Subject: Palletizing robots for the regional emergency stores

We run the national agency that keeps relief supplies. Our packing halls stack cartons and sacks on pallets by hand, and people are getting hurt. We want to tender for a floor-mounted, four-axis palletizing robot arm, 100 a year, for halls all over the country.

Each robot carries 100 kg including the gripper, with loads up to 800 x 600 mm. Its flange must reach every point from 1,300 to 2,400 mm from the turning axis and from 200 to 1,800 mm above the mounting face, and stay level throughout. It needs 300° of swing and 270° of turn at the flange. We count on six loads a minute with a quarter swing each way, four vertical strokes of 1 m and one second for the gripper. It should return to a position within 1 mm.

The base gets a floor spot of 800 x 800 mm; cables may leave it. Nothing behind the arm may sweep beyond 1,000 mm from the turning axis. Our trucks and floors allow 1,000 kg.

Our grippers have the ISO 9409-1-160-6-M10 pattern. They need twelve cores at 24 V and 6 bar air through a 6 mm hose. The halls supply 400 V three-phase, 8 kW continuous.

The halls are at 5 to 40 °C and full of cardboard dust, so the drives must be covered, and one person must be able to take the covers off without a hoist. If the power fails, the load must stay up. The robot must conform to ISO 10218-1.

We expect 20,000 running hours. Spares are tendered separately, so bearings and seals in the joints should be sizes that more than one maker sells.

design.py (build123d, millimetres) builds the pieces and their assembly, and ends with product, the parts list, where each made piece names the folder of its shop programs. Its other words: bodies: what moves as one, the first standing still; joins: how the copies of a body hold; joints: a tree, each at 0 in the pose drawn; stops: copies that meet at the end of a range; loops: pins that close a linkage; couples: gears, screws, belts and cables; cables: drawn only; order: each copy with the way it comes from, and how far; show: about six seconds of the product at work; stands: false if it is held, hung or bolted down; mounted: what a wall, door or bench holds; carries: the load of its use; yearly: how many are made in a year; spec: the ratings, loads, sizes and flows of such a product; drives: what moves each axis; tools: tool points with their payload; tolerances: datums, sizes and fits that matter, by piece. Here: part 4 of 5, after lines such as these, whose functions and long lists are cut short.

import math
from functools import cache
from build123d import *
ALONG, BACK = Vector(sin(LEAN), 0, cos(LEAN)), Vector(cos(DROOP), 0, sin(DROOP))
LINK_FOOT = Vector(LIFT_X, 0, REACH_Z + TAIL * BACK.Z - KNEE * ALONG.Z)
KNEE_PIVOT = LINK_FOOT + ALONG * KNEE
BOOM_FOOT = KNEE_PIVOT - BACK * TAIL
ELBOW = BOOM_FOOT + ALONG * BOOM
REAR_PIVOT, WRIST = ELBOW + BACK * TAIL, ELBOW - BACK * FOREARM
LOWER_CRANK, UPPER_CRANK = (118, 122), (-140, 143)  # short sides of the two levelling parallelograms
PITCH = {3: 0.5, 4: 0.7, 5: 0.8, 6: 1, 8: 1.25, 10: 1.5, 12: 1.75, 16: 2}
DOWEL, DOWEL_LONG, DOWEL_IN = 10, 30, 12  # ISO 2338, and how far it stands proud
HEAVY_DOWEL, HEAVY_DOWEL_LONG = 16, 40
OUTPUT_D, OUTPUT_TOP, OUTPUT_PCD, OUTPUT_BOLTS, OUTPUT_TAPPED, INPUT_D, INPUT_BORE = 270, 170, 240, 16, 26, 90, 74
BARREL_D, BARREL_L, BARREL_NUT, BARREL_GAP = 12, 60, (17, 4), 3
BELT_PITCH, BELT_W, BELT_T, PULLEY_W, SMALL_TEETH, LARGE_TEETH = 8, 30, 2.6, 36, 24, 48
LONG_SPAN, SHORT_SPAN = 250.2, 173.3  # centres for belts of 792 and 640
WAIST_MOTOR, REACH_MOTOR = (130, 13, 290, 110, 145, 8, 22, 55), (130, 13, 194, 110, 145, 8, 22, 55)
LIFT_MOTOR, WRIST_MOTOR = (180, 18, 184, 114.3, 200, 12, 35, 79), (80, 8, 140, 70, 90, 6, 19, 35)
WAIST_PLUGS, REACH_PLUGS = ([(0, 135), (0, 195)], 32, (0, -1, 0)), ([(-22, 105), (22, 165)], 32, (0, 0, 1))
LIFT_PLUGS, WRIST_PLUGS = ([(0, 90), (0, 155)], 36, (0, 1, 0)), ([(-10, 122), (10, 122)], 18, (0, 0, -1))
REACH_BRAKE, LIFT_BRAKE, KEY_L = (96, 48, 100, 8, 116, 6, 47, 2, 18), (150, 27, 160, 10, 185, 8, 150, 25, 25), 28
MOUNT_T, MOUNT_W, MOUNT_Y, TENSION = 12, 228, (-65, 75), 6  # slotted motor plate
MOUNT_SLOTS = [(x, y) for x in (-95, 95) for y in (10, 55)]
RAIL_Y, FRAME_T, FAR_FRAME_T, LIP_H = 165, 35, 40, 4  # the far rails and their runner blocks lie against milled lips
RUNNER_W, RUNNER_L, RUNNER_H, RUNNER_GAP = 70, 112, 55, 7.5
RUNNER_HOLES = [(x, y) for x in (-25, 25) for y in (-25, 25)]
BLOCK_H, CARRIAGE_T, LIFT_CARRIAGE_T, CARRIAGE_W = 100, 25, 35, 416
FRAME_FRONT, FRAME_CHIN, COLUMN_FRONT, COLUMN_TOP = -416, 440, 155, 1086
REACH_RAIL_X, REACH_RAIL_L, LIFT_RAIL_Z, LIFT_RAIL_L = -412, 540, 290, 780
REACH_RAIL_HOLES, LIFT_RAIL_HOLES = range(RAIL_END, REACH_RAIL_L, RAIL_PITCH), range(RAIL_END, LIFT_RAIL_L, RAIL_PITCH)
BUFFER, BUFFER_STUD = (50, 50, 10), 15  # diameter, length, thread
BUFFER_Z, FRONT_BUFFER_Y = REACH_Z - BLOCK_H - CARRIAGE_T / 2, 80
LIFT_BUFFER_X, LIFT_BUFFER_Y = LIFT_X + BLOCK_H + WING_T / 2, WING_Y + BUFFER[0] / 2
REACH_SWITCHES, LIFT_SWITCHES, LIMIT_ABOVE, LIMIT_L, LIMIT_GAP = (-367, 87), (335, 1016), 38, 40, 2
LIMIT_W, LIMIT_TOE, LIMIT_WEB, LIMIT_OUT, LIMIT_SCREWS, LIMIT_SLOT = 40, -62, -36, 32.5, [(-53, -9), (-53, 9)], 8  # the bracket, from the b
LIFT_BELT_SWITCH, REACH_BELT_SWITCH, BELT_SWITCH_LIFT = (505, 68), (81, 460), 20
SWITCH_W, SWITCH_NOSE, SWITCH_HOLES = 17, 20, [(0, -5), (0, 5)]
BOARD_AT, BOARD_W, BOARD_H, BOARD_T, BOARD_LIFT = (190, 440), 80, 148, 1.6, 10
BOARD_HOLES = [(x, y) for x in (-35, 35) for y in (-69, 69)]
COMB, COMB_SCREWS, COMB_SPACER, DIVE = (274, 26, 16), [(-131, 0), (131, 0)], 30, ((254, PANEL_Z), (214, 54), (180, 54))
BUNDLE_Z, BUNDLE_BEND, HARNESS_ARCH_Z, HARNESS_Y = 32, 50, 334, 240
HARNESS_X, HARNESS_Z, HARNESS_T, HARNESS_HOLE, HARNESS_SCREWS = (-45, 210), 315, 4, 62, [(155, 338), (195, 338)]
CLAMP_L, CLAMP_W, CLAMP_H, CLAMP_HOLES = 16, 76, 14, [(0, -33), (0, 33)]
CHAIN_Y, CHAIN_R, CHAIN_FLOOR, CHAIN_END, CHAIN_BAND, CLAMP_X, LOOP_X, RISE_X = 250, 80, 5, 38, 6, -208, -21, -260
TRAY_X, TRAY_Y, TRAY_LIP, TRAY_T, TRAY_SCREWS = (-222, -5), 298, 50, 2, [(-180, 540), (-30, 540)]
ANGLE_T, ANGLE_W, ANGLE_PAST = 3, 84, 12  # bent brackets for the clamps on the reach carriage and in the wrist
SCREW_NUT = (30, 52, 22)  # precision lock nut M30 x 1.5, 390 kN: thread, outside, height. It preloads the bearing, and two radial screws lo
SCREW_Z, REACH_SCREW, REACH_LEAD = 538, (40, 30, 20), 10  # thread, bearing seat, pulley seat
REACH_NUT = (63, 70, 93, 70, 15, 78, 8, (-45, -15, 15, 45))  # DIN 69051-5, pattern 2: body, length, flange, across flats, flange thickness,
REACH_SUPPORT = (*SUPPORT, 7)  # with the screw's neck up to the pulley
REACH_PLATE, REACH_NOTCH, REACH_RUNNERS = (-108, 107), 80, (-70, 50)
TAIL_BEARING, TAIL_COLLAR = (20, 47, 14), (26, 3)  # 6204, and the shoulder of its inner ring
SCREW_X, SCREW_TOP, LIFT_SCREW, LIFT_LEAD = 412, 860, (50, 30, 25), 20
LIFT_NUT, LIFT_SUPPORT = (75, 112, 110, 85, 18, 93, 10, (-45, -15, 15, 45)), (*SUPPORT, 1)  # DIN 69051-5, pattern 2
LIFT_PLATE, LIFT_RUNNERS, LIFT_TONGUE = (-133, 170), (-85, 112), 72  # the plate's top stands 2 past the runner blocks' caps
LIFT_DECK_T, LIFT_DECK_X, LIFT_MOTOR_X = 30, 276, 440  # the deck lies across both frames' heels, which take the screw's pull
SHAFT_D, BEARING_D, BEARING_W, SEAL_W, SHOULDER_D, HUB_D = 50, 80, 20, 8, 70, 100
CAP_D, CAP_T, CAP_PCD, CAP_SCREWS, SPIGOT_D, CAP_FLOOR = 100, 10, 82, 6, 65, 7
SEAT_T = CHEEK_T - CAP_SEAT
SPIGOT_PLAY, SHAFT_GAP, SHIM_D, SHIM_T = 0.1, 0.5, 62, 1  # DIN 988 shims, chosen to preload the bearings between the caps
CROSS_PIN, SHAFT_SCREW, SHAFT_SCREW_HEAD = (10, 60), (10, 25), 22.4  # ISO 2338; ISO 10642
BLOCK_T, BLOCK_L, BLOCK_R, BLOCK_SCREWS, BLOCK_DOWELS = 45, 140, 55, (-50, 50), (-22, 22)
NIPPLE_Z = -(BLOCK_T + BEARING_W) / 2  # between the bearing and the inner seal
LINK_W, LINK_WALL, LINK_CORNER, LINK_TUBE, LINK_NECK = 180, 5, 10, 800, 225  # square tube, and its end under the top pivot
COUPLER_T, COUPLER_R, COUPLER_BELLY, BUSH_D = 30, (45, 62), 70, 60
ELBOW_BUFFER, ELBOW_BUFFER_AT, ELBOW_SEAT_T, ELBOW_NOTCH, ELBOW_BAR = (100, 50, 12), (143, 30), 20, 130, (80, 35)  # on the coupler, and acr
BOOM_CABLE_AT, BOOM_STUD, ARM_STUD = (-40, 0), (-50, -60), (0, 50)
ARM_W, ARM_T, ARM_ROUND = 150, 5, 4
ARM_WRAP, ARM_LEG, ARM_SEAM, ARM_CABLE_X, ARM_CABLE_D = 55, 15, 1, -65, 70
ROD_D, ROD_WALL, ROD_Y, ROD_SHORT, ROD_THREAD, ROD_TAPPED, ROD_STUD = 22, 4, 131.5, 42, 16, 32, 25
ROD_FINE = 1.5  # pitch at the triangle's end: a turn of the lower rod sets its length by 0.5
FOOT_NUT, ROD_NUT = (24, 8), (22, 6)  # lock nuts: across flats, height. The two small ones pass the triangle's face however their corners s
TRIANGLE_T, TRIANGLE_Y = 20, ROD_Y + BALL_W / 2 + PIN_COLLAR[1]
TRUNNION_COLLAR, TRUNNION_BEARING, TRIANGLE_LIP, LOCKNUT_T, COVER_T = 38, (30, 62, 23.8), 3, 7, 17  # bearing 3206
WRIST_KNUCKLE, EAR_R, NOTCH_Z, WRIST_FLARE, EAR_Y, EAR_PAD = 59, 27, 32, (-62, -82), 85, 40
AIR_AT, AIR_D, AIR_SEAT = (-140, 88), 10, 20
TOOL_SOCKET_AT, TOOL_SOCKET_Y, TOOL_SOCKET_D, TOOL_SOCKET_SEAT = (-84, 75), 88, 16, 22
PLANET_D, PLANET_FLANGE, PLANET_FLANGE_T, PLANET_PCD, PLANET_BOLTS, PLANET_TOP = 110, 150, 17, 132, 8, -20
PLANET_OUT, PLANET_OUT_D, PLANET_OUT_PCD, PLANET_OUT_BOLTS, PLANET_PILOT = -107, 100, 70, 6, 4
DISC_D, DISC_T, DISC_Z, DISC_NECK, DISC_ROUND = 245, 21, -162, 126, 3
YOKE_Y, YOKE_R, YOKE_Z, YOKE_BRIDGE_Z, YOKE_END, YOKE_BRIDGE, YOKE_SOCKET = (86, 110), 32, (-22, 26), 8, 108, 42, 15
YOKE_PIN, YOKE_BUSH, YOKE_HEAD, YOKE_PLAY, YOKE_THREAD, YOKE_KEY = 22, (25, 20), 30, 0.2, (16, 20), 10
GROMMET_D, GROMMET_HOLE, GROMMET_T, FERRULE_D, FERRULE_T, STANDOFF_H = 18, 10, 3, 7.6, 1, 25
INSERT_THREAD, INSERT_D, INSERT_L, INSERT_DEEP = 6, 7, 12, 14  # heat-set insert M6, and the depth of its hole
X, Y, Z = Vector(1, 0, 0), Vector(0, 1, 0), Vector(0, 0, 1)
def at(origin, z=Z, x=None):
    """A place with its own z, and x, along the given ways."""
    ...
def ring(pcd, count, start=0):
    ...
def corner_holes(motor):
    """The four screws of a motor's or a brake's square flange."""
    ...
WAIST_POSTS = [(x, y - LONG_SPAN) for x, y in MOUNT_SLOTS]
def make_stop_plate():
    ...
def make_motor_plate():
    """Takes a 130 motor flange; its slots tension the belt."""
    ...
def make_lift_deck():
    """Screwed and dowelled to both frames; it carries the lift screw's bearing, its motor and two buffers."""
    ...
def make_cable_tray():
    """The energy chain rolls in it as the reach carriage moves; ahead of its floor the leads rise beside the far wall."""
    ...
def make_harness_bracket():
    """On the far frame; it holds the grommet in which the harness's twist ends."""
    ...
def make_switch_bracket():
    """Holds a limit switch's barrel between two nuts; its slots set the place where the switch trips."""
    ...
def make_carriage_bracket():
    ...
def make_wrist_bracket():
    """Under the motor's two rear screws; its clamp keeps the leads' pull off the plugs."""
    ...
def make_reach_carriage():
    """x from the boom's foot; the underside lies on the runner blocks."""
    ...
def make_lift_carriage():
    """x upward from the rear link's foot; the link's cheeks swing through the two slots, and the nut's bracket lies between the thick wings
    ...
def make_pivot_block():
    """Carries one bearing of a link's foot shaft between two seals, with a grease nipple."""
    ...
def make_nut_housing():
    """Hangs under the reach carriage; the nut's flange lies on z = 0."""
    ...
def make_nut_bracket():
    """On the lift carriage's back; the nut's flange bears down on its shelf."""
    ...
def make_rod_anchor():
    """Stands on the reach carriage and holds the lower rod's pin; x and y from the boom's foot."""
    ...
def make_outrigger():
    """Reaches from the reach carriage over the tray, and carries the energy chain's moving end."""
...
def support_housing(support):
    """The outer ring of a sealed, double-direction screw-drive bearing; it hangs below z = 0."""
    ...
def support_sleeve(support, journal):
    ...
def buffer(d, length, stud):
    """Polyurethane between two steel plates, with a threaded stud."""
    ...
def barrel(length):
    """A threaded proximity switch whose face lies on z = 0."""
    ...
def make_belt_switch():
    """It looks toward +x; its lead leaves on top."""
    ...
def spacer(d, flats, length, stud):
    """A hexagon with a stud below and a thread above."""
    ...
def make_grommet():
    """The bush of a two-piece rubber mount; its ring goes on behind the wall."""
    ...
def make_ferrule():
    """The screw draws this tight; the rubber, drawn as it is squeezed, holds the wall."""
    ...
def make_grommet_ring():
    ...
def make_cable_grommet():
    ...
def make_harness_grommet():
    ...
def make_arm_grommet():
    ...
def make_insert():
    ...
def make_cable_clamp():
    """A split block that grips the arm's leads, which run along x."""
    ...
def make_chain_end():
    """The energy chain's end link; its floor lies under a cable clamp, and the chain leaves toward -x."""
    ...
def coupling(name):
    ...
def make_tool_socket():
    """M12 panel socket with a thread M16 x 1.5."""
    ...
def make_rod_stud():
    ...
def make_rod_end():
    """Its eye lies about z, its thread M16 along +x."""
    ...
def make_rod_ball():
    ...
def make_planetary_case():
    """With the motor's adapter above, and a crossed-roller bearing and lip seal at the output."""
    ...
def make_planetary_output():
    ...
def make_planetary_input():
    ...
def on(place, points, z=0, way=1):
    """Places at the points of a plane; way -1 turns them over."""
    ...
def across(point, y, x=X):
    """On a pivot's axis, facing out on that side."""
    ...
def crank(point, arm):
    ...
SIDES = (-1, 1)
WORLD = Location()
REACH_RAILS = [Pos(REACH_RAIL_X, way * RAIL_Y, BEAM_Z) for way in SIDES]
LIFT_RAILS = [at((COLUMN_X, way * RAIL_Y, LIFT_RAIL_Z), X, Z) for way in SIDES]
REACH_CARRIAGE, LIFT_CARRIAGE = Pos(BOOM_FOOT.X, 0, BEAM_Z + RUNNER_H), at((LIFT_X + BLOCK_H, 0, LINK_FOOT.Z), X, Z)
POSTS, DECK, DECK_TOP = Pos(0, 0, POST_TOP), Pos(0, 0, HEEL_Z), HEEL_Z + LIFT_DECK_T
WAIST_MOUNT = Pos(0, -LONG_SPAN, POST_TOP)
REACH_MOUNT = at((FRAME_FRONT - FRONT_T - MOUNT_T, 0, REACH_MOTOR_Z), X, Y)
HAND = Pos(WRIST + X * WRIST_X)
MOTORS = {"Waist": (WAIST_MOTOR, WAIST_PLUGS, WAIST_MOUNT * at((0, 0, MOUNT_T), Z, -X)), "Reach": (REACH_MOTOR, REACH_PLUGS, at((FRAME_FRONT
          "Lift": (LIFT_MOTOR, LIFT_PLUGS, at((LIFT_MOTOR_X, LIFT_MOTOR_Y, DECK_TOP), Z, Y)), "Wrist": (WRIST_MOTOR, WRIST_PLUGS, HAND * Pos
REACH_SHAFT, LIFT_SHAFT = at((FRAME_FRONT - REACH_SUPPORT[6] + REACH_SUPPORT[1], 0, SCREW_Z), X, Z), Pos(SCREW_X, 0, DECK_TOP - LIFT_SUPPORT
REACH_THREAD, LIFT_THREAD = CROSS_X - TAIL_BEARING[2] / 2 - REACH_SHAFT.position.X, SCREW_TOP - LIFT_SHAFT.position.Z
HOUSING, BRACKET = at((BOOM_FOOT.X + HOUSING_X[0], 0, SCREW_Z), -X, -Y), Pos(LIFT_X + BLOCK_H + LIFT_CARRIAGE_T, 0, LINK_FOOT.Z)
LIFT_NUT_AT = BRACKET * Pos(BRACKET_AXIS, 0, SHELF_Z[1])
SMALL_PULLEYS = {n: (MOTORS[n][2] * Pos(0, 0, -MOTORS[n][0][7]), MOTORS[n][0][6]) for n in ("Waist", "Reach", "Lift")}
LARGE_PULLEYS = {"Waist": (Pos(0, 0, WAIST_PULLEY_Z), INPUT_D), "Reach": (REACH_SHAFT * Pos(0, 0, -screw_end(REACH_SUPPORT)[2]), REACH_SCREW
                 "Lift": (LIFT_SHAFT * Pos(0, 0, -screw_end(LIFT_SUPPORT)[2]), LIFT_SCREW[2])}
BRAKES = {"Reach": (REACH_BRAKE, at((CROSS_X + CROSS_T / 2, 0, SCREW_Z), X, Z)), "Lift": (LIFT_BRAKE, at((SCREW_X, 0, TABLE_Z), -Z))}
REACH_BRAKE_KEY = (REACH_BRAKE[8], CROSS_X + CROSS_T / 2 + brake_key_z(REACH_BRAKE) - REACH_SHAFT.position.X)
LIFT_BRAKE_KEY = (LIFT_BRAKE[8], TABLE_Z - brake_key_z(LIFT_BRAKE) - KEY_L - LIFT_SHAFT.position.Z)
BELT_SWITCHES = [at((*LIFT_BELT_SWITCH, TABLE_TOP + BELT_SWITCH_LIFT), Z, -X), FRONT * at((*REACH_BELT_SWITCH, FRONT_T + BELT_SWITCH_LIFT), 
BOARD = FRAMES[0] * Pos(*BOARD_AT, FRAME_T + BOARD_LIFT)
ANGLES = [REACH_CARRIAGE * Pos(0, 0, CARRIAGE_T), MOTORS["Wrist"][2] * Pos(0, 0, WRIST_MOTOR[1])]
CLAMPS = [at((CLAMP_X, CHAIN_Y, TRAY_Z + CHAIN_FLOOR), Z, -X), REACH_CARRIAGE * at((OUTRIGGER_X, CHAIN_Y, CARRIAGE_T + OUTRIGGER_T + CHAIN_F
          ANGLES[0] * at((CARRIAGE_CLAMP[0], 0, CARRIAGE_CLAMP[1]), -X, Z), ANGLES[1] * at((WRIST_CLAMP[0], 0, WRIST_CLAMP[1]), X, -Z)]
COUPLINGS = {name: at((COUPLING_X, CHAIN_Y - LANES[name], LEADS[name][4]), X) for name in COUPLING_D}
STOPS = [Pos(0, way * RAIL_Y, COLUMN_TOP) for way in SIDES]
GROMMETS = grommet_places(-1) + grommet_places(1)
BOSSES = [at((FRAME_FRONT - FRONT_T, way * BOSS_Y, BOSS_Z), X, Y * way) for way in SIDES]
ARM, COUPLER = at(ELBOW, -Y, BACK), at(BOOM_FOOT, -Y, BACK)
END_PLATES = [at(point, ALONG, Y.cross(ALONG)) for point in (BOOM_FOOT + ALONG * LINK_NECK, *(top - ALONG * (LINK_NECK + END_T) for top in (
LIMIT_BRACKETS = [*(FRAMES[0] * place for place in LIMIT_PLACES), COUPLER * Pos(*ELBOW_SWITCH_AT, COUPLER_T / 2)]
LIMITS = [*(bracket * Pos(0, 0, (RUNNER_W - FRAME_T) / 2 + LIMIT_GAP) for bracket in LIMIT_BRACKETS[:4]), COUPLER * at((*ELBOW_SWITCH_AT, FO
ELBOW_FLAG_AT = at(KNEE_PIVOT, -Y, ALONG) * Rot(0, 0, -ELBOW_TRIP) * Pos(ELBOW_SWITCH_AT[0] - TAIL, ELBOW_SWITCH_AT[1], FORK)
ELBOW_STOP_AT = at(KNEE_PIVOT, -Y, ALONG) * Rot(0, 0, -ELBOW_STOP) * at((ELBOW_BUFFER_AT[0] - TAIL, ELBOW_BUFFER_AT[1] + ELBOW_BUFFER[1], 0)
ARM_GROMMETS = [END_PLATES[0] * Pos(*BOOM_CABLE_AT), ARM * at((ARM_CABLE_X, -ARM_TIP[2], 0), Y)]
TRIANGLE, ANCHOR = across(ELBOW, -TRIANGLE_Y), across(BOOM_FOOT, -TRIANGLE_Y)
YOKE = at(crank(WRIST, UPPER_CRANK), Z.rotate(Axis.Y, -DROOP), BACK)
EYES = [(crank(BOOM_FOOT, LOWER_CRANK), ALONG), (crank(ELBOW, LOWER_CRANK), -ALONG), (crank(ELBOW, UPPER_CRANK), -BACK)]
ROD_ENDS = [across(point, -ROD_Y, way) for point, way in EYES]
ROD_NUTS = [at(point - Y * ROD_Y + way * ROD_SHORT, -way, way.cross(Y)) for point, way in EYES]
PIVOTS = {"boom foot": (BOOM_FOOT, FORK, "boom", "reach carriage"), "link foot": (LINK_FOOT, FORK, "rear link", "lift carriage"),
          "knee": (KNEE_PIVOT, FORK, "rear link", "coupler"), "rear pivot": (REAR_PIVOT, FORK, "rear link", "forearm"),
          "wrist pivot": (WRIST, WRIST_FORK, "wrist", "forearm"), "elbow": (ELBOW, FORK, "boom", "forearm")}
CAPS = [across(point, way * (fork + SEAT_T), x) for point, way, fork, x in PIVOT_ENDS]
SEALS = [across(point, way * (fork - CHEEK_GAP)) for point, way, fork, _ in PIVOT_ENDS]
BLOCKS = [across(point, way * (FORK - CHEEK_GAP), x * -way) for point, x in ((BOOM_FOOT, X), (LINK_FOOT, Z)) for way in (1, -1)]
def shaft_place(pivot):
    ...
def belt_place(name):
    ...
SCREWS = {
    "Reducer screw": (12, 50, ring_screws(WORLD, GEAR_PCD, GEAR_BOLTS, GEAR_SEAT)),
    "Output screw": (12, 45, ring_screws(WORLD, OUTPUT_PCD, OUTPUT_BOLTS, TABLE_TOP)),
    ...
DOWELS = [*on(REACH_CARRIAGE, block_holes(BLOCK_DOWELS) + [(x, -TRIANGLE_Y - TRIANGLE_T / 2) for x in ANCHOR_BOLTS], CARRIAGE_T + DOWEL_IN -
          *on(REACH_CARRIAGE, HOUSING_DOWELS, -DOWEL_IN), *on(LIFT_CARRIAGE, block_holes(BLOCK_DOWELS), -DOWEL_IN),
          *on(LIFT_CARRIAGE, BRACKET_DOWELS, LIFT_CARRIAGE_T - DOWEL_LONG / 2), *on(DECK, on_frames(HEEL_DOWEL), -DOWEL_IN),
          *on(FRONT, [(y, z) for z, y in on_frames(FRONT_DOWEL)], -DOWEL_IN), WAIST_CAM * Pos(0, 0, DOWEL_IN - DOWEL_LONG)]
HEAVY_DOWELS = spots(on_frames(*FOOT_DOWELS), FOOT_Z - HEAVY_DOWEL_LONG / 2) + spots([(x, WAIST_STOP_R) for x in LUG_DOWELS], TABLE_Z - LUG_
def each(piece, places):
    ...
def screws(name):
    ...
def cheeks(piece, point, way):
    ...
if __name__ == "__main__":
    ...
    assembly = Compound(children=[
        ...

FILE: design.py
        WORLD * make_harness_bracket(),  # Harness bracket-1
        Pos(0, HARNESS_Y, HARNESS_Z) * make_harness_grommet(),  # Harness grommet-1
        *each(make_motor_plate(), [WAIST_MOUNT, REACH_MOUNT]),  # Motor plate
        DECK * make_lift_deck(),  # Lift deck-1
        MOTORS["Waist"][2] * servo(WAIST_MOTOR, WAIST_PLUGS),  # Waist motor-1
        MOTORS["Waist"][2] * rotor(WAIST_MOTOR),  # Waist rotor-1
        MOTORS["Reach"][2] * servo(REACH_MOTOR, REACH_PLUGS),  # Reach motor-1
        MOTORS["Reach"][2] * rotor(REACH_MOTOR),  # Reach rotor-1
        MOTORS["Lift"][2] * servo(LIFT_MOTOR, LIFT_PLUGS),  # Lift motor-1
        MOTORS["Lift"][2] * rotor(LIFT_MOTOR),  # Lift rotor-1
        MOTORS["Wrist"][2] * servo(WRIST_MOTOR, WRIST_PLUGS),  # Wrist motor-1
        MOTORS["Wrist"][2] * rotor(WRIST_MOTOR),  # Wrist rotor-1
        *each(pulley(SMALL_TEETH, WAIST_MOTOR[6]), [SMALL_PULLEYS[n][0] for n in ("Waist", "Reach")]),  # Motor pulley
        SMALL_PULLEYS["Lift"][0] * pulley(SMALL_TEETH, LIFT_MOTOR[6]),  # Lift motor pulley-1
        LARGE_PULLEYS["Waist"][0] * pulley(LARGE_TEETH, INPUT_D),  # Waist pulley-1
        LARGE_PULLEYS["Reach"][0] * pulley(LARGE_TEETH, REACH_SCREW[2]),  # Reach pulley-1
        LARGE_PULLEYS["Lift"][0] * pulley(LARGE_TEETH, LIFT_SCREW[2]),  # Lift pulley-1
        *each(make_set_screw(), [p * at((0, d / 2 + 8, PULLEY_W / 2), Y) for p, d in (*SMALL_PULLEYS.values(), *LARGE_PULLEYS.values())]),  # Set screw
        belt_place("Waist") * belt(LONG_SPAN),  # Waist belt-1
        *each(belt(SHORT_SPAN), [belt_place("Reach"), belt_place("Lift")]),  # Slide belt
        *each(rail(REACH_RAIL_L, REACH_RAIL_HOLES), REACH_RAILS),  # Reach rail
        *each(rail(LIFT_RAIL_L, LIFT_RAIL_HOLES), LIFT_RAILS),  # Lift rail
        *each(make_runner(), [c * Pos(x, way * RAIL_Y, -RUNNER_H) for c, centres in ((REACH_CARRIAGE, REACH_RUNNERS), (LIFT_CARRIAGE, LIFT_RUNNERS)) for x in centres for way in SIDES]),  # Runner
        REACH_SHAFT * ball_screw(REACH_SCREW, REACH_SUPPORT, REACH_THREAD, REACH_BRAKE_KEY, TAIL_BEARING),  # Reach ball screw-1
        *each(parallel_key(REACH_SCREW[2]), [REACH_SHAFT * key_place(*k) for k in (pulley_key(REACH_SCREW, REACH_SUPPORT), REACH_BRAKE_KEY)]),  # Reach key
        BRAKES["Reach"][1] * brake(REACH_BRAKE),  # Reach brake-1
        BRAKES["Reach"][1] * brake_disc(REACH_BRAKE),  # Reach brake disc-1
        HOUSING * ball_nut(REACH_NUT, REACH_SCREW[0]),  # Reach nut-1
        REACH_SHAFT * support_housing(REACH_SUPPORT),  # Reach support-1
        REACH_SHAFT * support_sleeve(REACH_SUPPORT, REACH_SCREW[1]),  # Reach support rings-1
        REACH_SHAFT * at((0, 0, -REACH_SUPPORT[1]), -Z) * make_screw_nut(),  # Reach lock nut-1
        REACH_SHAFT * Pos(0, 0, REACH_THREAD) * inner_ring(*TAIL_BEARING),  # Tail bearing inner-1
        REACH_SHAFT * Pos(0, 0, REACH_THREAD) * outer_ring(*TAIL_BEARING),  # Tail bearing outer-1
        LIFT_SHAFT * ball_screw(LIFT_SCREW, LIFT_SUPPORT, LIFT_THREAD, LIFT_BRAKE_KEY),  # Lift ball screw-1
        *each(parallel_key(LIFT_SCREW[2]), [LIFT_SHAFT * key_place(*k) for k in (pulley_key(LIFT_SCREW, LIFT_SUPPORT), LIFT_BRAKE_KEY)]),  # Lift key
        BRAKES["Lift"][1] * brake(LIFT_BRAKE),  # Lift brake-1
        BRAKES["Lift"][1] * brake_disc(LIFT_BRAKE),  # Lift brake disc-1
        LIFT_NUT_AT * ball_nut(LIFT_NUT, LIFT_SCREW[0]),  # Lift nut-1
        LIFT_SHAFT * support_housing(LIFT_SUPPORT),  # Lift support-1
        LIFT_SHAFT * support_sleeve(LIFT_SUPPORT, LIFT_SCREW[1]),  # Lift support rings-1
        LIFT_SHAFT * at((0, 0, -LIFT_SUPPORT[1]), -Z) * make_screw_nut(),  # Lift lock nut-1
        REACH_CARRIAGE * make_reach_carriage(),  # Reach carriage-1
        LIFT_CARRIAGE * make_lift_carriage(),  # Lift carriage-1
        HOUSING * make_nut_housing(),  # Nut housing-1
        BRACKET * make_nut_bracket(),  # Nut bracket-1
        *each(make_pivot_block(), BLOCKS),  # Pivot block
        ANCHOR * make_rod_anchor(),  # Rod anchor-1
        *each(sleeve(0, DOWEL, DOWEL_LONG, 1), DOWELS),  # Dowel
        *each(sleeve(0, HEAVY_DOWEL, HEAVY_DOWEL_LONG, 1.6), HEAVY_DOWELS),  # Heavy dowel
        *each(make_stop_plate(), STOPS),  # Stop plate
        *each(buffer(*BUFFER), [*(at((FRAME_FRONT, way * FRONT_BUFFER_Y, BUFFER_Z), X) for way in SIDES), *(at((COLUMN_FRONT, way * RAIL_Y, BUFFER_Z), -X) for way in SIDES),
                                *(Pos(LIFT_BUFFER_X, way * LIFT_BUFFER_Y, DECK_TOP) for way in SIDES), *(stop * at((LIFT_BUFFER_X, 0, 0), -Z) for stop in STOPS)]),  # Slide buffer
        *each(make_switch_bracket(), LIMIT_BRACKETS),  # Switch bracket
        *each(barrel(LIMIT_L), LIMITS[:4]),  # Proximity switch
        *each(hex_nut(BARREL_D, *BARREL_NUT), [bracket * Pos(0, 0, z) for bracket in LIMIT_BRACKETS for z in (LIMIT_OUT - BARREL_NUT[1], LIMIT_OUT + ANGLE_T)]),  # Switch nut
        *each(sleeve(5.3, 10, 1), [p for bracket in LIMIT_BRACKETS for p in on(bracket, LIMIT_SCREWS, ANGLE_T)]),  # Switch washer
        *each(make_belt_switch(), BELT_SWITCHES),  # Belt switch

        *each(spacer(3, 5.5, BELT_SWITCH_LIFT, 6), [p for switch in BELT_SWITCHES for p in on(switch, SWITCH_HOLES, -BELT_SWITCH_LIFT)]),  # Switch spacer
        BOARD * make_switch_board(),  # Switch board-1
        *each(spacer(3, 5.5, BOARD_LIFT, 6), on(BOARD, BOARD_HOLES, -BOARD_LIFT)),  # Board spacer
        WORLD * make_cable_tray(),  # Cable tray-1
        REACH_CARRIAGE * Pos(0, 0, CARRIAGE_T) * make_outrigger(),  # Outrigger-1
        COUPLINGS["wrist power"] * coupling("wrist power"),  # Power coupling-1
        COUPLINGS["wrist encoder"] * coupling("wrist encoder"),  # Encoder coupling-1
        COUPLINGS["tool"] * coupling("tool"),  # Tool coupling-1
        COUPLINGS["air"] * coupling("air"),  # Air coupling-1
        *each(make_chain_end(), CLAMPS[:2]),  # Chain end
        ANGLES[0] * make_carriage_bracket(),  # Carriage bracket-1
        ANGLES[1] * make_wrist_bracket(),  # Wrist bracket-1
        *each(make_cable_clamp(), CLAMPS),  # Cable clamp
        *each(hex_nut(4, 7, 3.2), [p for k, under in ((0, CHAIN_FLOOR + TRAY_T), (2, ANGLE_T), (3, ANGLE_T)) for p in on(CLAMPS[k], CLAMP_HOLES, -under, -1)]),  # Clamp nut
        *each(make_link_tube(), [at(top - ALONG * LINK_NECK, -ALONG, Y) for top in (ELBOW, REAR_PIVOT)]),  # Link tube
        *each(make_boom_end_plate(), END_PLATES[:2]),  # Boom end plate
        END_PLATES[2] * make_link_end_plate(),  # Link end plate-1
        END_PLATES[1] * Pos(*BOOM_CABLE_AT) * make_cable_grommet(),  # Cable grommet-1
        *each(make_arm_grommet(), ARM_GROMMETS),  # Arm grommet
        LIMITS[4] * barrel(LIMIT_L),  # Elbow switch-1
        ELBOW_FLAG_AT * make_elbow_flag(),  # Elbow flag-1
        ELBOW_STOP_AT * make_elbow_stop(),  # Elbow stop-1
        COUPLER * at((*ELBOW_BUFFER_AT, 0), Y) * Pos(0, 0, -ELBOW_SEAT_T) * make_buffer_seat(),  # Buffer seat-1
        COUPLER * at((*ELBOW_BUFFER_AT, 0), Y) * buffer(*ELBOW_BUFFER),  # Elbow buffer-1
        *cheeks(make_boom_head_cheek(), ELBOW, -ALONG),  # Boom head cheek
        *cheeks(make_boom_foot_cheek(), BOOM_FOOT, ALONG),  # Boom foot cheek
        *cheeks(make_link_head_cheek(), REAR_PIVOT, -ALONG),  # Link head cheek
        *cheeks(make_link_foot_cheek(), LINK_FOOT, ALONG),  # Link foot cheek
        COUPLER * Pos(0, 0, -COUPLER_T / 2) * make_coupler(),  # Coupler-1
        at(BOOM_FOOT + Y * COUPLER_T / 2, -Y) * sleeve(SHAFT_D + 0.03, BUSH_D, COUPLER_T, 0.5),  # Coupler bush-1
        ARM * Pos(0, 0, ARM_W / 2 - ARM_T) * make_forearm_side(),  # Forearm side-1
        ARM * Pos(0, 0, -ARM_W / 2) * make_far_forearm_side(),  # Far forearm side-1
        ARM * make_forearm_top(),  # Forearm top-1
        ARM * make_forearm_bottom(),  # Forearm bottom-1
        *each(make_pivot_hub(), [at(point, Y) for point in (KNEE_PIVOT, REAR_PIVOT, ELBOW)]),  # Pivot hub
        at(WRIST, Y) * make_wrist_hub(),  # Wrist hub-1
        *each(make_pivot_shaft(), [shaft_place(pivot) for pivot in PIVOTS if pivot != "wrist pivot"]),  # Pivot shaft
        shaft_place("wrist pivot") * make_wrist_shaft(),  # Wrist shaft-1
        *each(sleeve(0, *CROSS_PIN, 1), [c * at((0, -CROSS_PIN[1] / 2, -SEAT_T / 2), Y) for c in CAPS[1::2]]),  # Cross pin
        *each(make_shaft_screw(), [c * Pos(0, 0, CAP_T) for c in CAPS[::2]]),  # Shaft screw
        *each(make_bearing_cup(), [s * Pos(0, 0, -SEAL_W) for s in SEALS]),  # Bearing cup
        *each(make_bearing_cone(), [s * Pos(0, 0, -SEAL_W) for s in SEALS]),  # Bearing cone
        *each(sleeve(SHAFT_D + 0.1, SHIM_D, SHIM_T), [s * Pos(0, 0, -SEAL_W) for s in SEALS]),  # Bearing shim
        *each(lip_seal(SPIGOT_D - SPIGOT_PLAY, BEARING_D), SEALS),  # Shaft seal
        *each(lip_seal(SHAFT_D - 0.02, SHOULDER_D), [b * at((0, 0, 1 - BLOCK_T), -Z) for b in BLOCKS]),  # Inner seal
        *each(make_grease_nipple(), [b * at((0, BLOCK_R, NIPPLE_Z), Y) for b in BLOCKS]),  # Grease nipple
        *each(make_pivot_cap(), CAPS[1:-1:2]),  # Pivot cap
        *each(make_end_cap(), CAPS[::2]),  # End cap
        CAPS[-1] * make_elbow_trunnion(),  # Elbow trunnion-1
        TRIANGLE * make_triangle(),  # Triangle-1
        TRIANGLE * Pos(0, 0, TRIANGLE_LIP) * inner_ring(*TRUNNION_BEARING),  # Triangle bearing inner-1
        TRIANGLE * Pos(0, 0, TRIANGLE_LIP) * outer_ring(*TRUNNION_BEARING),  # Triangle bearing outer-1
        CAPS[-1] * Pos(0, 0, TRUNNION_Z + TRUNNION_BEARING[2]) * lock_nut(TRUNNION_BEARING[0], 45),  # Lock nut-1
        TRIANGLE * Pos(0, 0, TRIANGLE_T) * make_triangle_cover(),  # Triangle cover-1
        *each(make_rod_pin(), [at(point - Y * TRIANGLE_Y, Y) for point, _ in EYES]),  # Rod pin
        ROD_ENDS[0] * make_rod_end(),  # Foot rod end-1
        ROD_ENDS[0] * make_rod_ball(),  # Foot rod end ball-1
        ROD_NUTS[0] * hex_nut(ROD_THREAD, *FOOT_NUT),  # Foot rod nut-1
        *each(make_rod_end(), ROD_ENDS[1:]),  # Rod end
        *each(make_rod_ball(), ROD_ENDS[1:]),  # Rod end ball
        *each(hex_nut(ROD_THREAD, *ROD_NUT), ROD_NUTS[1:]),  # Rod nut
        *each(make_e_clip(), [at(point + Y * (PIN_GROOVE + 0.025 - TRIANGLE_Y), Y, -Z) for point, _ in EYES]),  # E-clip
        at(EYES[0][0] - Y * ROD_Y + ALONG * ROD_SHORT, ALONG, Y) * make_lower_rod(),  # Lower rod-1
        YOKE * at((YOKE_END, -ROD_Y, 0), X) * make_upper_rod(),  # Upper rod-1
        YOKE * at((YOKE_END + ROD_STUD, -ROD_Y, 0), X) * make_rod_stud(),  # Rod stud-1
        YOKE * make_yoke(),  # Yoke-1
        *each(sleeve(YOKE_PIN, *YOKE_BUSH, 0.5), [across(YOKE.position, way * YOKE_Y[0]) for way in SIDES]),  # Yoke bush
        *each(make_yoke_pin(), [across(YOKE.position, way * EAR_Y) for way in SIDES]),  # Yoke pin
        Pos(WRIST) * make_wrist_housing(),  # Wrist housing-1
        across(crank(WRIST, TOOL_SOCKET_AT), TOOL_SOCKET_Y) * make_tool_socket(),  # Tool socket-1
        HAND * make_planetary_case(),  # Wrist reducer case-1
        HAND * make_planetary_output(),  # Wrist reducer output-1
        HAND * make_planetary_input(),  # Wrist reducer input-1
        HAND * Pos(0, 0, DISC_Z) * make_tool_flange(),  # Tool flange-1
        WORLD * make_near_shroud(),  # Near shroud-1
        WORLD * make_far_shroud(),  # Far shroud-1
        *each(make_shroud_stay(), [Pos(0, way * RAIL_Y, 0) for way in SIDES]),  # Shroud stay
        *each(spacer(6, 13, STANDOFF_H, 10), [g * Pos(0, 0, -STANDOFF_H) for k, g in enumerate(GROMMETS) if k % 3 < 2]),  # Shroud spacer
        *each(make_shroud_boss(), BOSSES),  # Shroud boss
        *each(make_insert(), BOSSES),  # Boss insert
        *each(make_grommet(), GROMMETS),  # Shroud grommet
        *each(make_grommet_ring(), GROMMETS),  # Grommet ring
        *each(make_ferrule(), GROMMETS),  # Grommet ferrule
        *each(sleeve(13, 24, 2.5), on(POSTS, WAIST_POSTS, MOUNT_T) + on(REACH_MOUNT, MOUNT_SLOTS, 0, -1) + on(MOTORS["Lift"][2], corner_holes(LIFT_MOTOR), -LIFT_DECK_T, -1)),  # Washer
        *each(hex_nut(12, 18, 10.8), on(MOTORS["Lift"][2], corner_holes(LIFT_MOTOR), -LIFT_DECK_T - 2.5, -1)),  # Lift motor nut
        *screws("Reducer screw"),  # Reducer screw
        *screws("Output screw"),  # Output screw
        *screws("Stop cover screw"),  # Stop cover screw
        *screws("Lug screw"),  # Lug screw
        *screws("Cam screw"),  # Cam screw
        *screws("Frame screw"),  # Frame screw
        *screws("Front plate screw"),  # Front plate screw
        *screws("Base clamp screw"),  # Base clamp screw
        *screws("Earth stud screw"),  # Earth stud screw
        *screws("Panel screw"),  # Panel screw
        *screws("Socket screw"),  # Socket screw
        *screws("Bridge screw"),  # Bridge screw
        *screws("Waist mount screw"),  # Waist mount screw
        *screws("Reach mount screw"),  # Reach mount screw
        *screws("Deck screw"),  # Deck screw
        *screws("Motor screw"),  # Motor screw
        *screws("Lift motor screw"),  # Lift motor screw
        *screws("Wrist motor screw"),  # Wrist motor screw
        *screws("Rail screw"),  # Rail screw
        *screws("Runner screw"),  # Runner screw
        *screws("Block screw"),  # Block screw
        *screws("Housing screw"),  # Housing screw
        *screws("Bracket screw"),  # Bracket screw
        *screws("Anchor screw"),  # Anchor screw
        *screws("Nut screw"),  # Nut screw
        *screws("Lift nut screw"),  # Lift nut screw
        *screws("Reach brake screw"),  # Reach brake screw
        *screws("Lift brake screw"),  # Lift brake screw
        *screws("Reach support screw"),  # Reach support screw
        *screws("Lift support screw"),  # Lift support screw
        *screws("Cross plate screw"),  # Cross plate screw
        *screws("Stop screw"),  # Stop screw
        *screws("Switch screw"),  # Switch screw
        *screws("Board screw"),  # Board screw
        *screws("Switch bracket screw"),  # Switch bracket screw
        *screws("Tray screw"),  # Tray screw
        *screws("Outrigger screw"),  # Outrigger screw
        *screws("Carriage bracket screw"),  # Carriage bracket screw
        *screws("Clamp screw"),  # Clamp screw
        *screws("Cap screw"),  # Cap screw
        *screws("Cover screw"),  # Cover screw
        *screws("Planetary screw"),  # Planetary screw
        *screws("Flange screw"),  # Flange screw
        *screws("Shroud screw"),  # Shroud screw
        *screws("Boss screw"),  # Boss screw
    ])


# ================================================================ Product

BLUE, WHITE, BLACK, GREY = "#0a55a5 paint", "#e9e9ee paint", "#1c1d20 paint", "#9aa8ae paint"
STEEL, BLACKENED, ZINC = "steel", "blackened steel", "zinc steel"
S235, S355, C45, ALLOY, SHEET, CAST_ALUMINIUM = "mild steel S235", "structural steel S355", "steel C45", "alloy steel 42CrMo4", "steel DC01", "aluminium A356"


def xyz(point):
    return [round(v, 4) for v in Vector(point)]


def thread(male, d, start, end, pitch=None):
    return {"male": male, "d": d, "pitch": pitch or PITCH[d], "from": xyz(start), "to": xyz(end)}


def taps(d, points, z0, z1):
    return [thread(False, d, (x, y, z0), (x, y, z1)) for x, y in points]


def bought(name, finish=STEEL, **more):
    return {"bought": name, "finish": finish, **more}


def copies(name, *numbers):
    """Copies by their numbers; a pair (first, last) is a run."""
    return [f"{name}-{k}" for n in numbers for k in (range(n[0], n[1] + 1) if isinstance(n, tuple) else [n])]


def every(*names):
    return [copy for name in names for copy in copies(name, (1, len(SCREWS[name][2])))]


def one(*names):
    return [f"{name}-1" for name in names]


MADE = {
    "Base": ("cast iron", BLUE), "Connector plate": (S235, ZINC), "Turntable": (S355, BLACK), "Near frame": (S355, BLACK), "Far frame": (S355, BLACK),
    "Front plate": (S355, BLACK), "Cross plate": (S355, BLACKENED), "Post": (S235, BLACKENED), "Tube bridge": (S235, BLACK), "Hollow shaft": (S235, BLACK),
    "Motor plate": (S355, BLACKENED), "Lift deck": (S355, BLACKENED), "Reach carriage": (S355, BLACKENED), "Lift carriage": (S355, BLACKENED),
    "Nut housing": (S355, BLACKENED), "Nut bracket": (S355, BLACKENED), "Pivot block": (S355, BLACKENED), "Rod anchor": (S355, BLACKENED), "Stop plate": (C45, BLACKENED),
    "Stop pin": (ALLOY, BLACKENED),
    "Cable tray": (SHEET, GREY), "Outrigger": (S235, BLACKENED), "Link tube": (S355, WHITE), "Boom head cheek": (S355, WHITE), "Boom foot cheek": (S355, WHITE),
    "Link head cheek": (S355, WHITE), "Link foot cheek": (S355, WHITE), "Coupler": (S355, WHITE), "Forearm side": (S355, WHITE), "Forearm top": (S355, WHITE),
    "Forearm bottom": (S355, WHITE), "Pivot hub": (S355, WHITE), "Wrist hub": (S355, WHITE), "Pivot shaft": (ALLOY, STEEL), "Wrist shaft": (ALLOY, STEEL),
    "Pivot cap": (C45, BLUE), "Elbow trunnion": (ALLOY, BLUE), "Triangle": (S355, BLUE), "Triangle cover": ("aluminium 6061-T6", BLUE), "Rod pin": (ALLOY, BLUE),
    "Lower rod": (S355, BLUE), "Upper rod": (S355, BLUE), "Yoke": (CAST_ALUMINIUM, BLUE), "Yoke pin": (ALLOY, BLUE), "Wrist housing": (CAST_ALUMINIUM, WHITE),
    "Tool flange": ("aluminium 7075-T6", "aluminium"), "Near shroud": ("ABS", "#e9e9ee plastic"), "Far shroud": ("ABS", "#e9e9ee plastic"), "Shroud stay": (S235, ZINC),
    "Switch board": ("FR4", "green plastic"), "Stop slider": (S355, BLACKENED), "Stop cover": (S355, BLUE), "Stop lug": (S355, BLACKENED), "Waist cam": (S235, BLACKENED),
    "End cap": (C45, BLUE), "Elbow stop": (S355, WHITE), "Boom end plate": (S355, WHITE), "Link end plate": (S355, WHITE),
    "Harness bracket": (S235, ZINC), "Carriage bracket": (SHEET, ZINC), "Wrist bracket": (SHEET, ZINC), "Switch bracket": (SHEET, ZINC),
    "Buffer seat": (S355, WHITE), "Elbow flag": (S235, WHITE), "Far forearm side": (S355, WHITE), "Shroud boss": ("ABS", "black plastic")}
pieces = {name: {"folder": name.lower().replace(" ", "_"), "material": material, "finish": finish} for name, (material, finish) in MADE.items()}
for half in ("Near shroud", "Far shroud"):
    pieces[half]["inside"] = "black plastic"
pieces["Yoke pin"]["threads"] = [thread(True, YOKE_THREAD[0], (0, 0, -YOKE_THREAD[1]), (0, 0, -4))]
pieces["Wrist housing"]["threads"] = [thread(False, YOKE_THREAD[0], (UPPER_CRANK[0], way * EAR_Y, UPPER_CRANK[1]), (UPPER_CRANK[0], way * (EAR_Y - YOKE_THREAD[1]), UPPER_CRANK[1])) for way in SIDES]

WAIST_REDUCER = "hollow cycloidal reducer 81:1 with main bearings, sealed: 2500 N m rated, 6250 N m peak, 12500 N m at an emergency stop, tilting moment 12000 N m, bore 74"
WRIST_REDUCER = "planetary reducer 80:1 with flange output and crossed-roller bearing, 160 N m rated"
GUIDE = "linear guide size 35 (HGH35CA), rail with sealed runner blocks"
REACH_BALL_SCREW, LIFT_BALL_SCREW = "ball screw 40 x 10 with flanged nut, wipers at both ends of the nut, dynamic rating 60 kN, ends machined", "ball screw 50 x 20 with flanged nut, wipers at both ends of the nut, dynamic rating 68 kN, end machined"
SERVOS = {"Waist": ("5 kW 3000 rpm 15.8 N m, flange 130, 24 V spring brake 20 N m", 19000), "Reach": ("3 kW 3000 rpm 9.55 N m, flange 130", 10500),
          "Lift": ("4.4 kW 1500 rpm (3000 at most) 28.4 N m, flange 180", 17500), "Wrist": ("0.75 kW 3000 rpm 2.39 N m, flange 80, 24 V spring brake 3.2 N m", 3100)}
for axis, (rating, grams) in SERVOS.items():
    unit = f"AC servo motor 400 V {rating}, with multi-turn absolute encoder and PTC thermal protector"
    pieces[f"{axis} motor"] = bought(unit, "#c9ccd0 paint" if axis == "Wrist" else BLACK, grams=0.75 * grams)
    pieces[f"{axis} rotor"] = bought(unit, grams=0.25 * grams)
for axis, torque, grams in (("Reach", 20, 2300), ("Lift", 70, 6500)):
    unit = f"spring-applied holding brake 24 V {torque} N m, enclosed, bore {BRAKES[axis][0][8]} with keyway, with keyed plug"
    pieces[f"{axis} brake"], pieces[f"{axis} brake disc"] = bought(unit, BLACKENED, grams=0.87 * grams), bought(unit, grams=0.13 * grams)
for name, teeth, bore, grams in (("Motor pulley", SMALL_TEETH, WAIST_MOTOR[6], 620), ("Lift motor pulley", SMALL_TEETH, LIFT_MOTOR[6], 460), ("Waist pulley", LARGE_TEETH, INPUT_D, 1300),
                                 ("Reach pulley", LARGE_TEETH, REACH_SCREW[2], 3000), ("Lift pulley", LARGE_TEETH, LIFT_SCREW[2], 2950)):
    pieces[name] = bought(f"timing pulley HTD {teeth}-8M-30, one flange, bore {bore} with keyway", BLACKENED, grams=grams,
                          threads=[thread(False, 6, (0, tip_radius(teeth), PULLEY_W / 2), (0, bore / 2, PULLEY_W / 2))])
for name, sizes, support, unit, grams in (("Reach", REACH_SCREW, REACH_SUPPORT, REACH_BALL_SCREW, (4000, 1300, 1630)), ("Lift", LIFT_SCREW, LIFT_SUPPORT, LIFT_BALL_SCREW, (8700, 2500, 1630))):
    seat_end, holder = screw_end(support)[0], f"sealed axial angular-contact ball bearing ZKLF{sizes[1]}{support[0]}-2RS for screw mounting, {sizes[1]} x {support[0]} x {support[1]}"
    pieces[f"{name} ball screw"] = bought(unit, grams=grams[0], threads=[thread(True, sizes[1], (0, 0, -seat_end), (0, 0, SCREW_NUT[2] + 4 - seat_end), 1.5)])
    pieces[f"{name} nut"] = bought(unit, grams=grams[1])
    pieces[f"{name} lock nut"] = bought("precision lock nut ZMA30/52, M30x1.5, 22 high, with two locking screws", grams=230, threads=[thread(False, SCREW_NUT[0], (0, 0, 0), (0, 0, SCREW_NUT[2]), 1.5)])
    pieces[f"{name} support"], pieces[f"{name} support rings"] = bought(holder, grams=0.75 * grams[2]), bought(holder, grams=0.25 * grams[2])
pieces.update({
    "Power socket": bought("heavy-duty connector 16B, keyed bulkhead housing, modular insert 400 V: 12 poles 40 A, 8 poles 16 A, with earth", "grey paint", material="aluminium", grams=290),
    "Signal socket": bought("heavy-duty connector 16B, keyed bulkhead housing, 72 poles shielded 50 V 10 A", "grey paint", material="aluminium", grams=260),
    "Tool socket": bought("panel socket M12, 12 poles, 30 V 1.5 A, keyed, thread M16x1.5", "nickel", material="brass", grams=22, threads=[thread(True, TOOL_SOCKET_D, (0, 0, 0), (0, 0, -10), 1.5)]),
    "Air fitting": bought("push-in bulkhead union 6 mm, M10x1, 10 bar", "nickel", material="brass", grams=22, threads=[thread(True, AIR_D, (0, 0, 0), (0, 0, -10), 1)]),
    "Waist reducer case": bought(WAIST_REDUCER, BLACKENED, grams=18000),
    "Waist reducer output": bought(WAIST_REDUCER, grams=41000, threads=taps(12, ring(OUTPUT_PCD, OUTPUT_BOLTS), OUTPUT_TOP, OUTPUT_TOP - OUTPUT_TAPPED)),
    "Waist reducer input": bought(WAIST_REDUCER, grams=3000),
    "Wrist reducer case": bought(WRIST_REDUCER, grams=3600, threads=taps(6, corner_holes(WRIST_MOTOR), PLANET_TOP, PLANET_TOP - 15)),
    "Wrist reducer output": bought(WRIST_REDUCER, grams=2100, threads=taps(8, ring(PLANET_OUT_PCD, PLANET_OUT_BOLTS), PLANET_OUT, PLANET_OUT + 16)),
    "Wrist reducer input": bought(WRIST_REDUCER, grams=120),
    "Waist buffer": bought("polyurethane buffer bar 45 x 75 x 270, 95 Shore A, curved", "black rubber", material="rubber", grams=1080),
    **{name: bought(f"polyurethane buffer {d} x {long}, 95 Shore A, between steel plates, with stud M{stud}", "black rubber", material="rubber", grams=grams,
                    threads=[thread(True, stud, (0, 0, 0), (0, 0, -BUFFER_STUD))]) for name, (d, long, stud), grams in (("Slide buffer", BUFFER, 200), ("Elbow buffer", ELBOW_BUFFER, 850))},
    "Set screw": bought("ISO4026 M6x8", BLACKENED),
    "Waist belt": bought("toothed belt HTD 792-8M-30, high-torque, working pull 2100 N", "black rubber", material="rubber", grams=135),
    "Slide belt": bought("toothed belt HTD 640-8M-30, high-torque, working pull 2100 N", "black rubber", material="rubber", grams=110),
    "Reach rail": bought(GUIDE, grams=3300), "Lift rail": bought(GUIDE, grams=4800),
    "Runner": bought(GUIDE, grams=1450, threads=taps(8, RUNNER_HOLES, RUNNER_H, RUNNER_H - 12)),
    "Lock nut": bought("lock nut KM6 M30x1.5, self-locking", grams=43, threads=[thread(False, 30, (0, 0, 0), (0, 0, LOCKNUT_T), 1.5)]),
    **{f"Tail bearing {part}": bought("sealed ball bearing 6204-2RS, 20 x 47 x 14", grams=g) for part, g in (("inner", 35), ("outer", 70))},
    **{f"Triangle bearing {part}": bought("sealed double-row angular-contact bearing 3206-2RS, 30 x 62 x 23.8", grams=g) for part, g in (("inner", 110), ("outer", 180))},
    **{f"Bearing {part}": bought("tapered roller bearing 32010X, 50 x 80 x 20", grams=g) for part, g in (("cone", 240), ("cup", 130))},
    "Bearing shim": bought("shim ring DIN 988 50 x 62 x 1", grams=8), "Cross shim": bought("shim ring DIN 988 8 x 14 x 0.5", grams=0.4),
    "Shaft seal": bought("radial shaft seal 65 x 80 x 8, NBR", "black rubber", material="rubber NBR", grams=20),
    "Inner seal": bought("radial shaft seal 50 x 70 x 8, NBR", "black rubber", material="rubber NBR", grams=20),
    "Grease nipple": bought("grease nipple DIN 71412 A M6x1", ZINC, grams=3, threads=[thread(True, 6, (0, 0, 0), (0, 0, -5.5))]),
    "Cross pin": bought("ISO2338 {}x{}".format(*CROSS_PIN)), "Shaft screw": bought("ISO10642 M{}x{}".format(*SHAFT_SCREW), BLUE),
    "Heavy dowel": bought(f"ISO2338 {HEAVY_DOWEL}x{HEAVY_DOWEL_LONG}"),
    "Coupler bush": bought("self-lubricating bronze bush 50 x 60 x 30", "bronze", material="bronze", grams=200),
    "Yoke bush": bought("self-lubricating bronze bush 22 x 25 x 20", "bronze", material="bronze", grams=19),
    "Foot rod end": bought("rod end bearing 16, male M16, maintenance-free", BLUE, grams=150, threads=[thread(True, ROD_THREAD, (26, 0, 0), (66, 0, 0))]),
    "Foot rod end ball": bought("rod end bearing 16, male M16, maintenance-free", grams=55),
    "Rod end": bought("rod end bearing 16, male M16x1.5, maintenance-free", BLUE, grams=150, threads=[thread(True, ROD_THREAD, (26, 0, 0), (66, 0, 0), ROD_FINE)]),
    "Rod end ball": bought("rod end bearing 16, male M16x1.5, maintenance-free", grams=55),
    "Foot rod nut": bought("ISO4035 M16", BLUE), "Rod stud": bought("ROD M16x50"), "E-clip": bought("DIN6799 12", BLACKENED),
    "Rod nut": bought("thin steel lock nut M16x1.5, {} across flats, {} high (ISO 8434-1)".format(*ROD_NUT), BLUE, grams=11,
                      threads=[thread(False, ROD_THREAD, (0, 0, 0), (0, 0, ROD_NUT[1]), ROD_FINE)]),
    "Dowel": bought(f"ISO2338 {DOWEL}x{DOWEL_LONG}"), "Washer": bought("ISO7089 M12", ZINC), "Lift motor nut": bought("ISO4032 M12", ZINC),
    "Earth lug": bought("ring terminal M8 for 6 mm2", "tin", material="copper", grams=3),
    "Harness grommet": bought(f"split multi-cable grommet for a hole of {HARNESS_HOLE}", "black rubber", material="rubber EPDM", grams=36),
    "Arm grommet": bought(f"split multi-cable grommet for a hole of {ARM_CABLE_D}", "black rubber", material="rubber EPDM", grams=58),
    "Shaft bush": bought("flanged cable bush 56 x 62 x 15", "black plastic", material="PA6", grams=13),
    "Base clamp": bought("strain-relief clamp bar for 14 leads, 274 long", "black plastic", material="PA6", grams=110),
    "Strap sleeve": bought("push-on bend-relief sleeve for a lead of 5", "black rubber", material="rubber EPDM", grams=1),
    "Earth bush": bought("flanged cable bush 21 x 25 x 12", "black plastic", material="PA6", grams=3),
    "Clamp spacer": bought("hexagon spacer M6 x 30, male-female", ZINC, grams=18, threads=[thread(True, 6, (0, 0, 0), (0, 0, -6)), *taps(6, [(0, 0)], COMB_SPACER, COMB_SPACER - 14)]),
    "Chain end": bought(f"energy chain 60 x 14 inside, bend radius {CHAIN_R}, 420 long: its end links", "black plastic", material="PA6-GF30", grams=160),
    "Air nut": bought("ISO4035 M10x1", ZINC), "Reach key": bought("parallel key DIN 6885 B 6 x 6 x 28", grams=8), "Lift key": bought("parallel key DIN 6885 B 8 x 7 x 28", grams=12),
    "Clamp nut": bought("ISO4032 M4", ZINC), "Boss insert": bought(f"INSERT M{INSERT_THREAD}x{INSERT_L}", "brass"),
    **{name: bought(f"inductive proximity switch 24 V PNP, normally closed, 4 mm, flush, barrel M12x1 x {long}, lead with keyed plug", "nickel", material="brass", grams=30,
                    threads=[thread(True, BARREL_D, (0, 0, 0), (0, 0, long), 1)]) for name, long in (("Proximity switch", LIMIT_L), ("Elbow switch", LIMIT_L), ("Waist switch", BARREL_L))},

    **{name: bought("lock nut M12x1 for a proximity switch", "nickel", material="brass", grams=4, threads=[thread(False, BARREL_D, (0, 0, 0), (0, 0, BARREL_NUT[1]), 1)])
       for name in ("Switch nut", "Waist switch nut")},
    "Switch washer": bought("ISO7089 M5", ZINC),
    "Belt switch": bought("photoelectric switch 24 V PNP with background suppression, on from 5 to 30 mm, 1 ms, block 17 x 17 x 28, lead with keyed plug", "#d8a020 plastic", material="PBT", grams=30),
    "Switch spacer": bought("hexagon spacer M3 x 20, male-female", "brass", material="brass", grams=4, threads=[thread(True, 3, (0, 0, 0), (0, 0, -6)), *taps(3, [(0, 0)], BELT_SWITCH_LIFT, BELT_SWITCH_LIFT - 14)]),
    "Board spacer": bought("hexagon spacer M3 x 10, male-female", "brass", material="brass", grams=2, threads=[thread(True, 3, (0, 0, 0), (0, 0, -6)), *taps(3, [(0, 0)], BOARD_LIFT, 2)]),
    "Shroud spacer": bought("hexagon spacer M6 x 25, male-female", ZINC, grams=26, threads=[thread(True, 6, (0, 0, 0), (0, 0, -10)), *taps(6, [(0, 0)], STANDOFF_H, STANDOFF_H - 14)]),
    "Shroud grommet": bought("anti-vibration bush M6 for a hole of 10", "black rubber", material="rubber EPDM", grams=1.2),
    "Grommet ring": bought("anti-vibration ring 10 x 18 x 3", "black rubber", material="rubber EPDM", grams=0.6),
    "Grommet ferrule": bought("flanged steel ferrule M6 x 10 for a rubber mount", ZINC, grams=2.5),
    "Cable grommet": bought(f"open grommet for a hole of {ARM_CABLE_D}", "black rubber", material="rubber EPDM", grams=9),
    "Power coupling": bought("keyed in-line plug and socket M17, 6 poles and earth, 630 V 14 A, with cord grips", "nickel", material="zinc", grams=80),
    "Tool coupling": bought("keyed in-line plug and socket M12, 12 poles, with cord grips", "nickel", material="brass", grams=35),
    "Encoder coupling": bought("keyed in-line plug and socket M12, 8 poles, shielded, with cord grips", "nickel", material="brass", grams=35),
    "Air coupling": bought("push-in straight union 6 mm, 10 bar", "black plastic", material="PBT", grams=4),
    "Cable clamp": bought("strain-relief clamp for six leads of 4 to 8", "black plastic", material="PA6", grams=15),
    **{name: bought(f"ISO4762 M{d}x{length}", BLUE if name in ("Cap screw", "Cover screw", "Stop cover screw") else BLACKENED) for name, (d, length, _) in SCREWS.items()}})


def ends(name, pivot, side=(0, 1)):
    """The copies of a piece at the far (0) and the near (1) end of a pivot."""
    return [f"{name}-{2 * list(PIVOTS).index(pivot) + 1 + k}" for k in side]


def of(name, pivot):
    """The copy of a piece that each pivot has once."""
    return f"{name}-{list(PIVOTS).index(pivot) + 1}"


def cap_of(pivot, side):
    return "Elbow trunnion-1" if (pivot, side) == ("elbow", 1) else of(("End cap", "Pivot cap")[side], pivot)


def cap_screws(pivot, side):
    first = (2 * list(PIVOTS).index(pivot) + side) * CAP_SCREWS
    return copies("Cap screw", (first + 1, first + CAP_SCREWS))


SHAFT_OF = dict(zip(PIVOTS, [*copies("Pivot shaft", (1, 4)), "Wrist shaft-1", "Pivot shaft-5"]))
SEATS_OF = dict(zip(PIVOTS, [copies("Pivot block", 1, 2), copies("Pivot block", 3, 4), ["Pivot hub-1"] * 2, ["Pivot hub-2"] * 2, ["Wrist hub-1"] * 2, ["Pivot hub-3"] * 2]))
bodies = {
    "base": [],
    "turret": [*one("Waist reducer output", "Turntable", "Near frame", "Far frame", "Front plate", "Cross plate", "Tube bridge", "Hollow shaft", "Harness grommet", "Harness bracket",
                    "Lift deck", "Waist motor", "Reach motor", "Lift motor", "Reach brake", "Lift brake", "Waist belt", "Reach support", "Lift support", "Tail bearing outer",
                    "Switch board", "Cable tray", "Cable clamp", "Chain end", "Stop lug", "Waist switch", "Waist switch nut",
                    "Power coupling", "Encoder coupling", "Tool coupling", "Air coupling", "Near shroud", "Far shroud"),
               *copies("Earth lug", 3, 4), *copies("Earth stud screw", 3, 4), *copies("Switch spacer", (1, 4)), *copies("Cross shim", (1, 4)), *copies("Grommet ferrule", (1, 6)),
               *copies("Dowel", (15, 18)), *copies("Heavy dowel", (1, 6)), *copies("Post", (1, 6)), *copies("Slide buffer", (1, 8)), *copies("Proximity switch", (1, 4)),
               *copies("Switch bracket", (1, 4)), *(c for n in ("Switch nut", "Switch washer", "Switch bracket screw") for c in copies(n, (1, 8))),
               *copies("Board spacer", (1, 4)), *copies("Shroud spacer", (1, 4)), *copies("Shroud grommet", (1, 6)), *copies("Grommet ring", (1, 6)), *copies("Washer", (1, 12)), *copies("Lift motor nut", (1, 4)),
               *(c for n in ("Motor plate", "Slide belt", "Reach rail", "Lift rail", "Stop plate", "Shroud stay", "Shroud boss", "Boss insert",
                            "Belt switch", "Shaft bush", "Clamp nut", "Clamp screw") for c in copies(n, 1, 2)),
               *every("Output screw", "Lug screw", "Frame screw", "Front plate screw", "Bridge screw", "Waist mount screw", "Reach mount screw", "Deck screw", "Motor screw", "Lift motor screw",
                      "Rail screw", "Reach brake screw", "Lift brake screw", "Reach support screw", "Lift support screw", "Cross plate screw", "Stop screw", "Switch screw", "Board screw",
                      "Tray screw", "Shroud screw", "Boss screw")],
    "waist input": [*one("Waist reducer input", "Waist pulley"), "Set screw-4"], "waist rotor": one("Waist rotor", "Motor pulley", "Set screw"),
    "reach screw": [*one("Reach ball screw", "Reach support rings", "Reach lock nut", "Tail bearing inner", "Reach key", "Reach pulley", "Reach brake disc"), "Reach key-2", "Set screw-5"], "reach rotor": ["Reach rotor-1", "Motor pulley-2", "Set screw-2"],
    "lift screw": [*one("Lift ball screw", "Lift support rings", "Lift lock nut", "Lift key", "Lift pulley", "Lift brake disc"), "Lift key-2", "Set screw-6"], "lift rotor": [*one("Lift rotor", "Lift motor pulley"), "Set screw-3"],
    "reach carriage": [*one("Reach carriage", "Nut housing", "Reach nut", "Rod anchor", "Outrigger", "Rod pin", "Foot rod end ball", "E-clip"), *copies("Runner", (1, 4)), *copies("Runner screw", (1, 16)),
                       *copies("Pivot block", 1, 2), *copies("Block screw", (1, 4)), *every("Nut screw"), *copies("Dowel", (1, 8)), *copies("Cable clamp", 2, 3), *copies("Clamp nut", 3, 4),
                       *copies("Clamp screw", (3, 6)), "Chain end-2", "Carriage bracket-1", *every("Housing screw", "Anchor screw", "Outrigger screw", "Carriage bracket screw")],
    "lift carriage": [*one("Lift carriage", "Nut bracket", "Lift nut"), *copies("Runner", (5, 8)), *copies("Runner screw", (17, 32)), *copies("Pivot block", 3, 4), *copies("Block screw", (5, 8)),
                      *copies("Dowel", (9, 14)), *every("Bracket screw", "Lift nut screw")],
    "boom": ["Link tube-1", *copies("Boom head cheek", 1, 2), *copies("Boom foot cheek", 1, 2), "Triangle bearing inner-1", "Lock nut-1", *copies("Boom end plate", 1, 2),
             *one("Cable grommet", "Arm grommet"), *copies("Earth lug", 5, 6), *copies("Earth stud screw", 5, 6), "Strap sleeve-1"],
    "rear link": ["Link tube-2", *copies("Link head cheek", 1, 2), *copies("Link foot cheek", 1, 2), *one("Link end plate", "Elbow stop", "Elbow flag")],
    "coupler": [*one("Coupler", "Coupler bush", "Pivot hub", "Buffer seat", "Elbow buffer", "Elbow switch"), "Switch bracket-5",
                *(c for n in ("Switch nut", "Switch washer", "Switch bracket screw") for c in copies(n, 9, 10))],
    "forearm": [*one("Forearm side", "Far forearm side", "Forearm top", "Forearm bottom", "Wrist hub"), *copies("Pivot hub", 2, 3), "Arm grommet-2", "Earth lug-7", "Earth stud screw-7", "Strap sleeve-2"],
    "triangle": [*one("Triangle", "Triangle bearing outer", "Triangle cover"), *every("Cover screw"), *copies("Rod pin", 2, 3), *copies("Rod end ball", 1, 2), *copies("E-clip", 2, 3)],
    "lower rod": one("Lower rod", "Foot rod end", "Foot rod nut", "Rod end", "Rod nut"),
    "upper rod": [*one("Upper rod", "Rod stud", "Yoke"), "Rod end-2", "Rod nut-2", *copies("Yoke bush", 1, 2)],
    "wrist": [*one("Wrist housing", "Wrist reducer case", "Wrist motor", "Wrist bracket", "Tool socket"), "Air fitting-2", *copies("Yoke pin", 1, 2),
              "Cable clamp-4", *copies("Clamp screw", 7, 8), *copies("Clamp nut", 5, 6), *every("Planetary screw", "Wrist motor screw")],
    "wrist rotor": one("Wrist rotor", "Wrist reducer input"),
    "flange": [*one("Wrist reducer output", "Tool flange"), *every("Flange screw")]}
for pivot, (_, _, fork_body, hub_body) in PIVOTS.items():
    bodies[fork_body] += [SHAFT_OF[pivot], of("Cross pin", pivot), of("Shaft screw", pivot), *ends("Bearing cone", pivot), *ends("Bearing shim", pivot),
                          *(c for side in (0, 1) for c in (cap_of(pivot, side), *cap_screws(pivot, side)))]
    bodies[hub_body] += ends("Bearing cup", pivot) + ends("Shaft seal", pivot)
    if "carriage" in hub_body:
        bodies[hub_body] += ends("Inner seal", pivot) + ends("Grease nipple", pivot)

# MIG fillet welds. Each link is bored after welding, on a fixture; the programs show one cheek or hub of it
WELDS = [one("Tube bridge", "Hollow shaft"), one("Coupler", "Pivot hub"), *(["Link tube-1", c] for c in copies("Boom end plate", 1, 2)), ["Link tube-2", "Link end plate-1"],
         *(["Elbow stop-1", c] for c in copies("Link foot cheek", 1, 2)), one("Elbow flag", "Link foot cheek"), one("Coupler", "Buffer seat"),
         *([f"Link tube-{k}", c] for k, link in ((1, "Boom"), (2, "Link")) for end in ("head", "foot") for c in copies(f"{link} {end} cheek", 1, 2)),
         *([side, c] for side in one("Forearm side", "Far forearm side") for c in (*one("Forearm top", "Forearm bottom", "Wrist hub"), *copies("Pivot hub", 2, 3)))]
PRESSED = [*([seat_copy, c] for pivot, seats in SEATS_OF.items() for name in ("Bearing cup", "Shaft seal") for seat_copy, c in zip(seats, ends(name, pivot))),
           one("Coupler", "Coupler bush"), *(["Yoke-1", c] for c in copies("Yoke bush", 1, 2)), one("Rod anchor", "Rod pin"), *(["Triangle-1", c] for c in copies("Rod pin", 2, 3)),
           one("Triangle", "Triangle bearing outer"), one("Reach ball screw", "Tail bearing inner"), *(["Hollow shaft-1", c] for c in copies("Shaft bush", 1, 2)),
           *([f"Pivot block-{k}", f"Inner seal-{k}"] for k in range(1, 5)), *([SHAFT_OF[pivot], of("Cross pin", pivot)] for pivot in PIVOTS),
           *(["Turntable-1", c] for c in copies("Heavy dowel", (1, 6))),
           *zip(one("Lift deck", "Lift deck", "Front plate", "Front plate", "Base"), copies("Dowel", (15, 19))), one("Base", "Earth bush"),
           *zip(copies("Earth lug", 6, 7), copies("Strap sleeve", 1, 2)), *zip(copies("Shroud boss", 1, 2), copies("Boss insert", 1, 2)),
           one("Stop slider", "Stop pin"), one("Harness bracket", "Harness grommet"),
           *(["Reach carriage-1", c] for c in copies("Dowel", (1, 8))), *(["Lift carriage-1", c] for c in copies("Dowel", (9, 14)))]
GLUED = list(zip(one("Near shroud", "Far shroud"), copies("Shroud boss", 1, 2)))


def joint(name, on_body, moves, point, axis, kind="hinge", **more):
    return {"name": name, "type": kind, "on": on_body, "moves": moves, "at": xyz(point), "axis": xyz(axis), **more}


def spindle(name, on_body, place):
    return joint(name, on_body, name, place.position, Plane(place).z_dir)
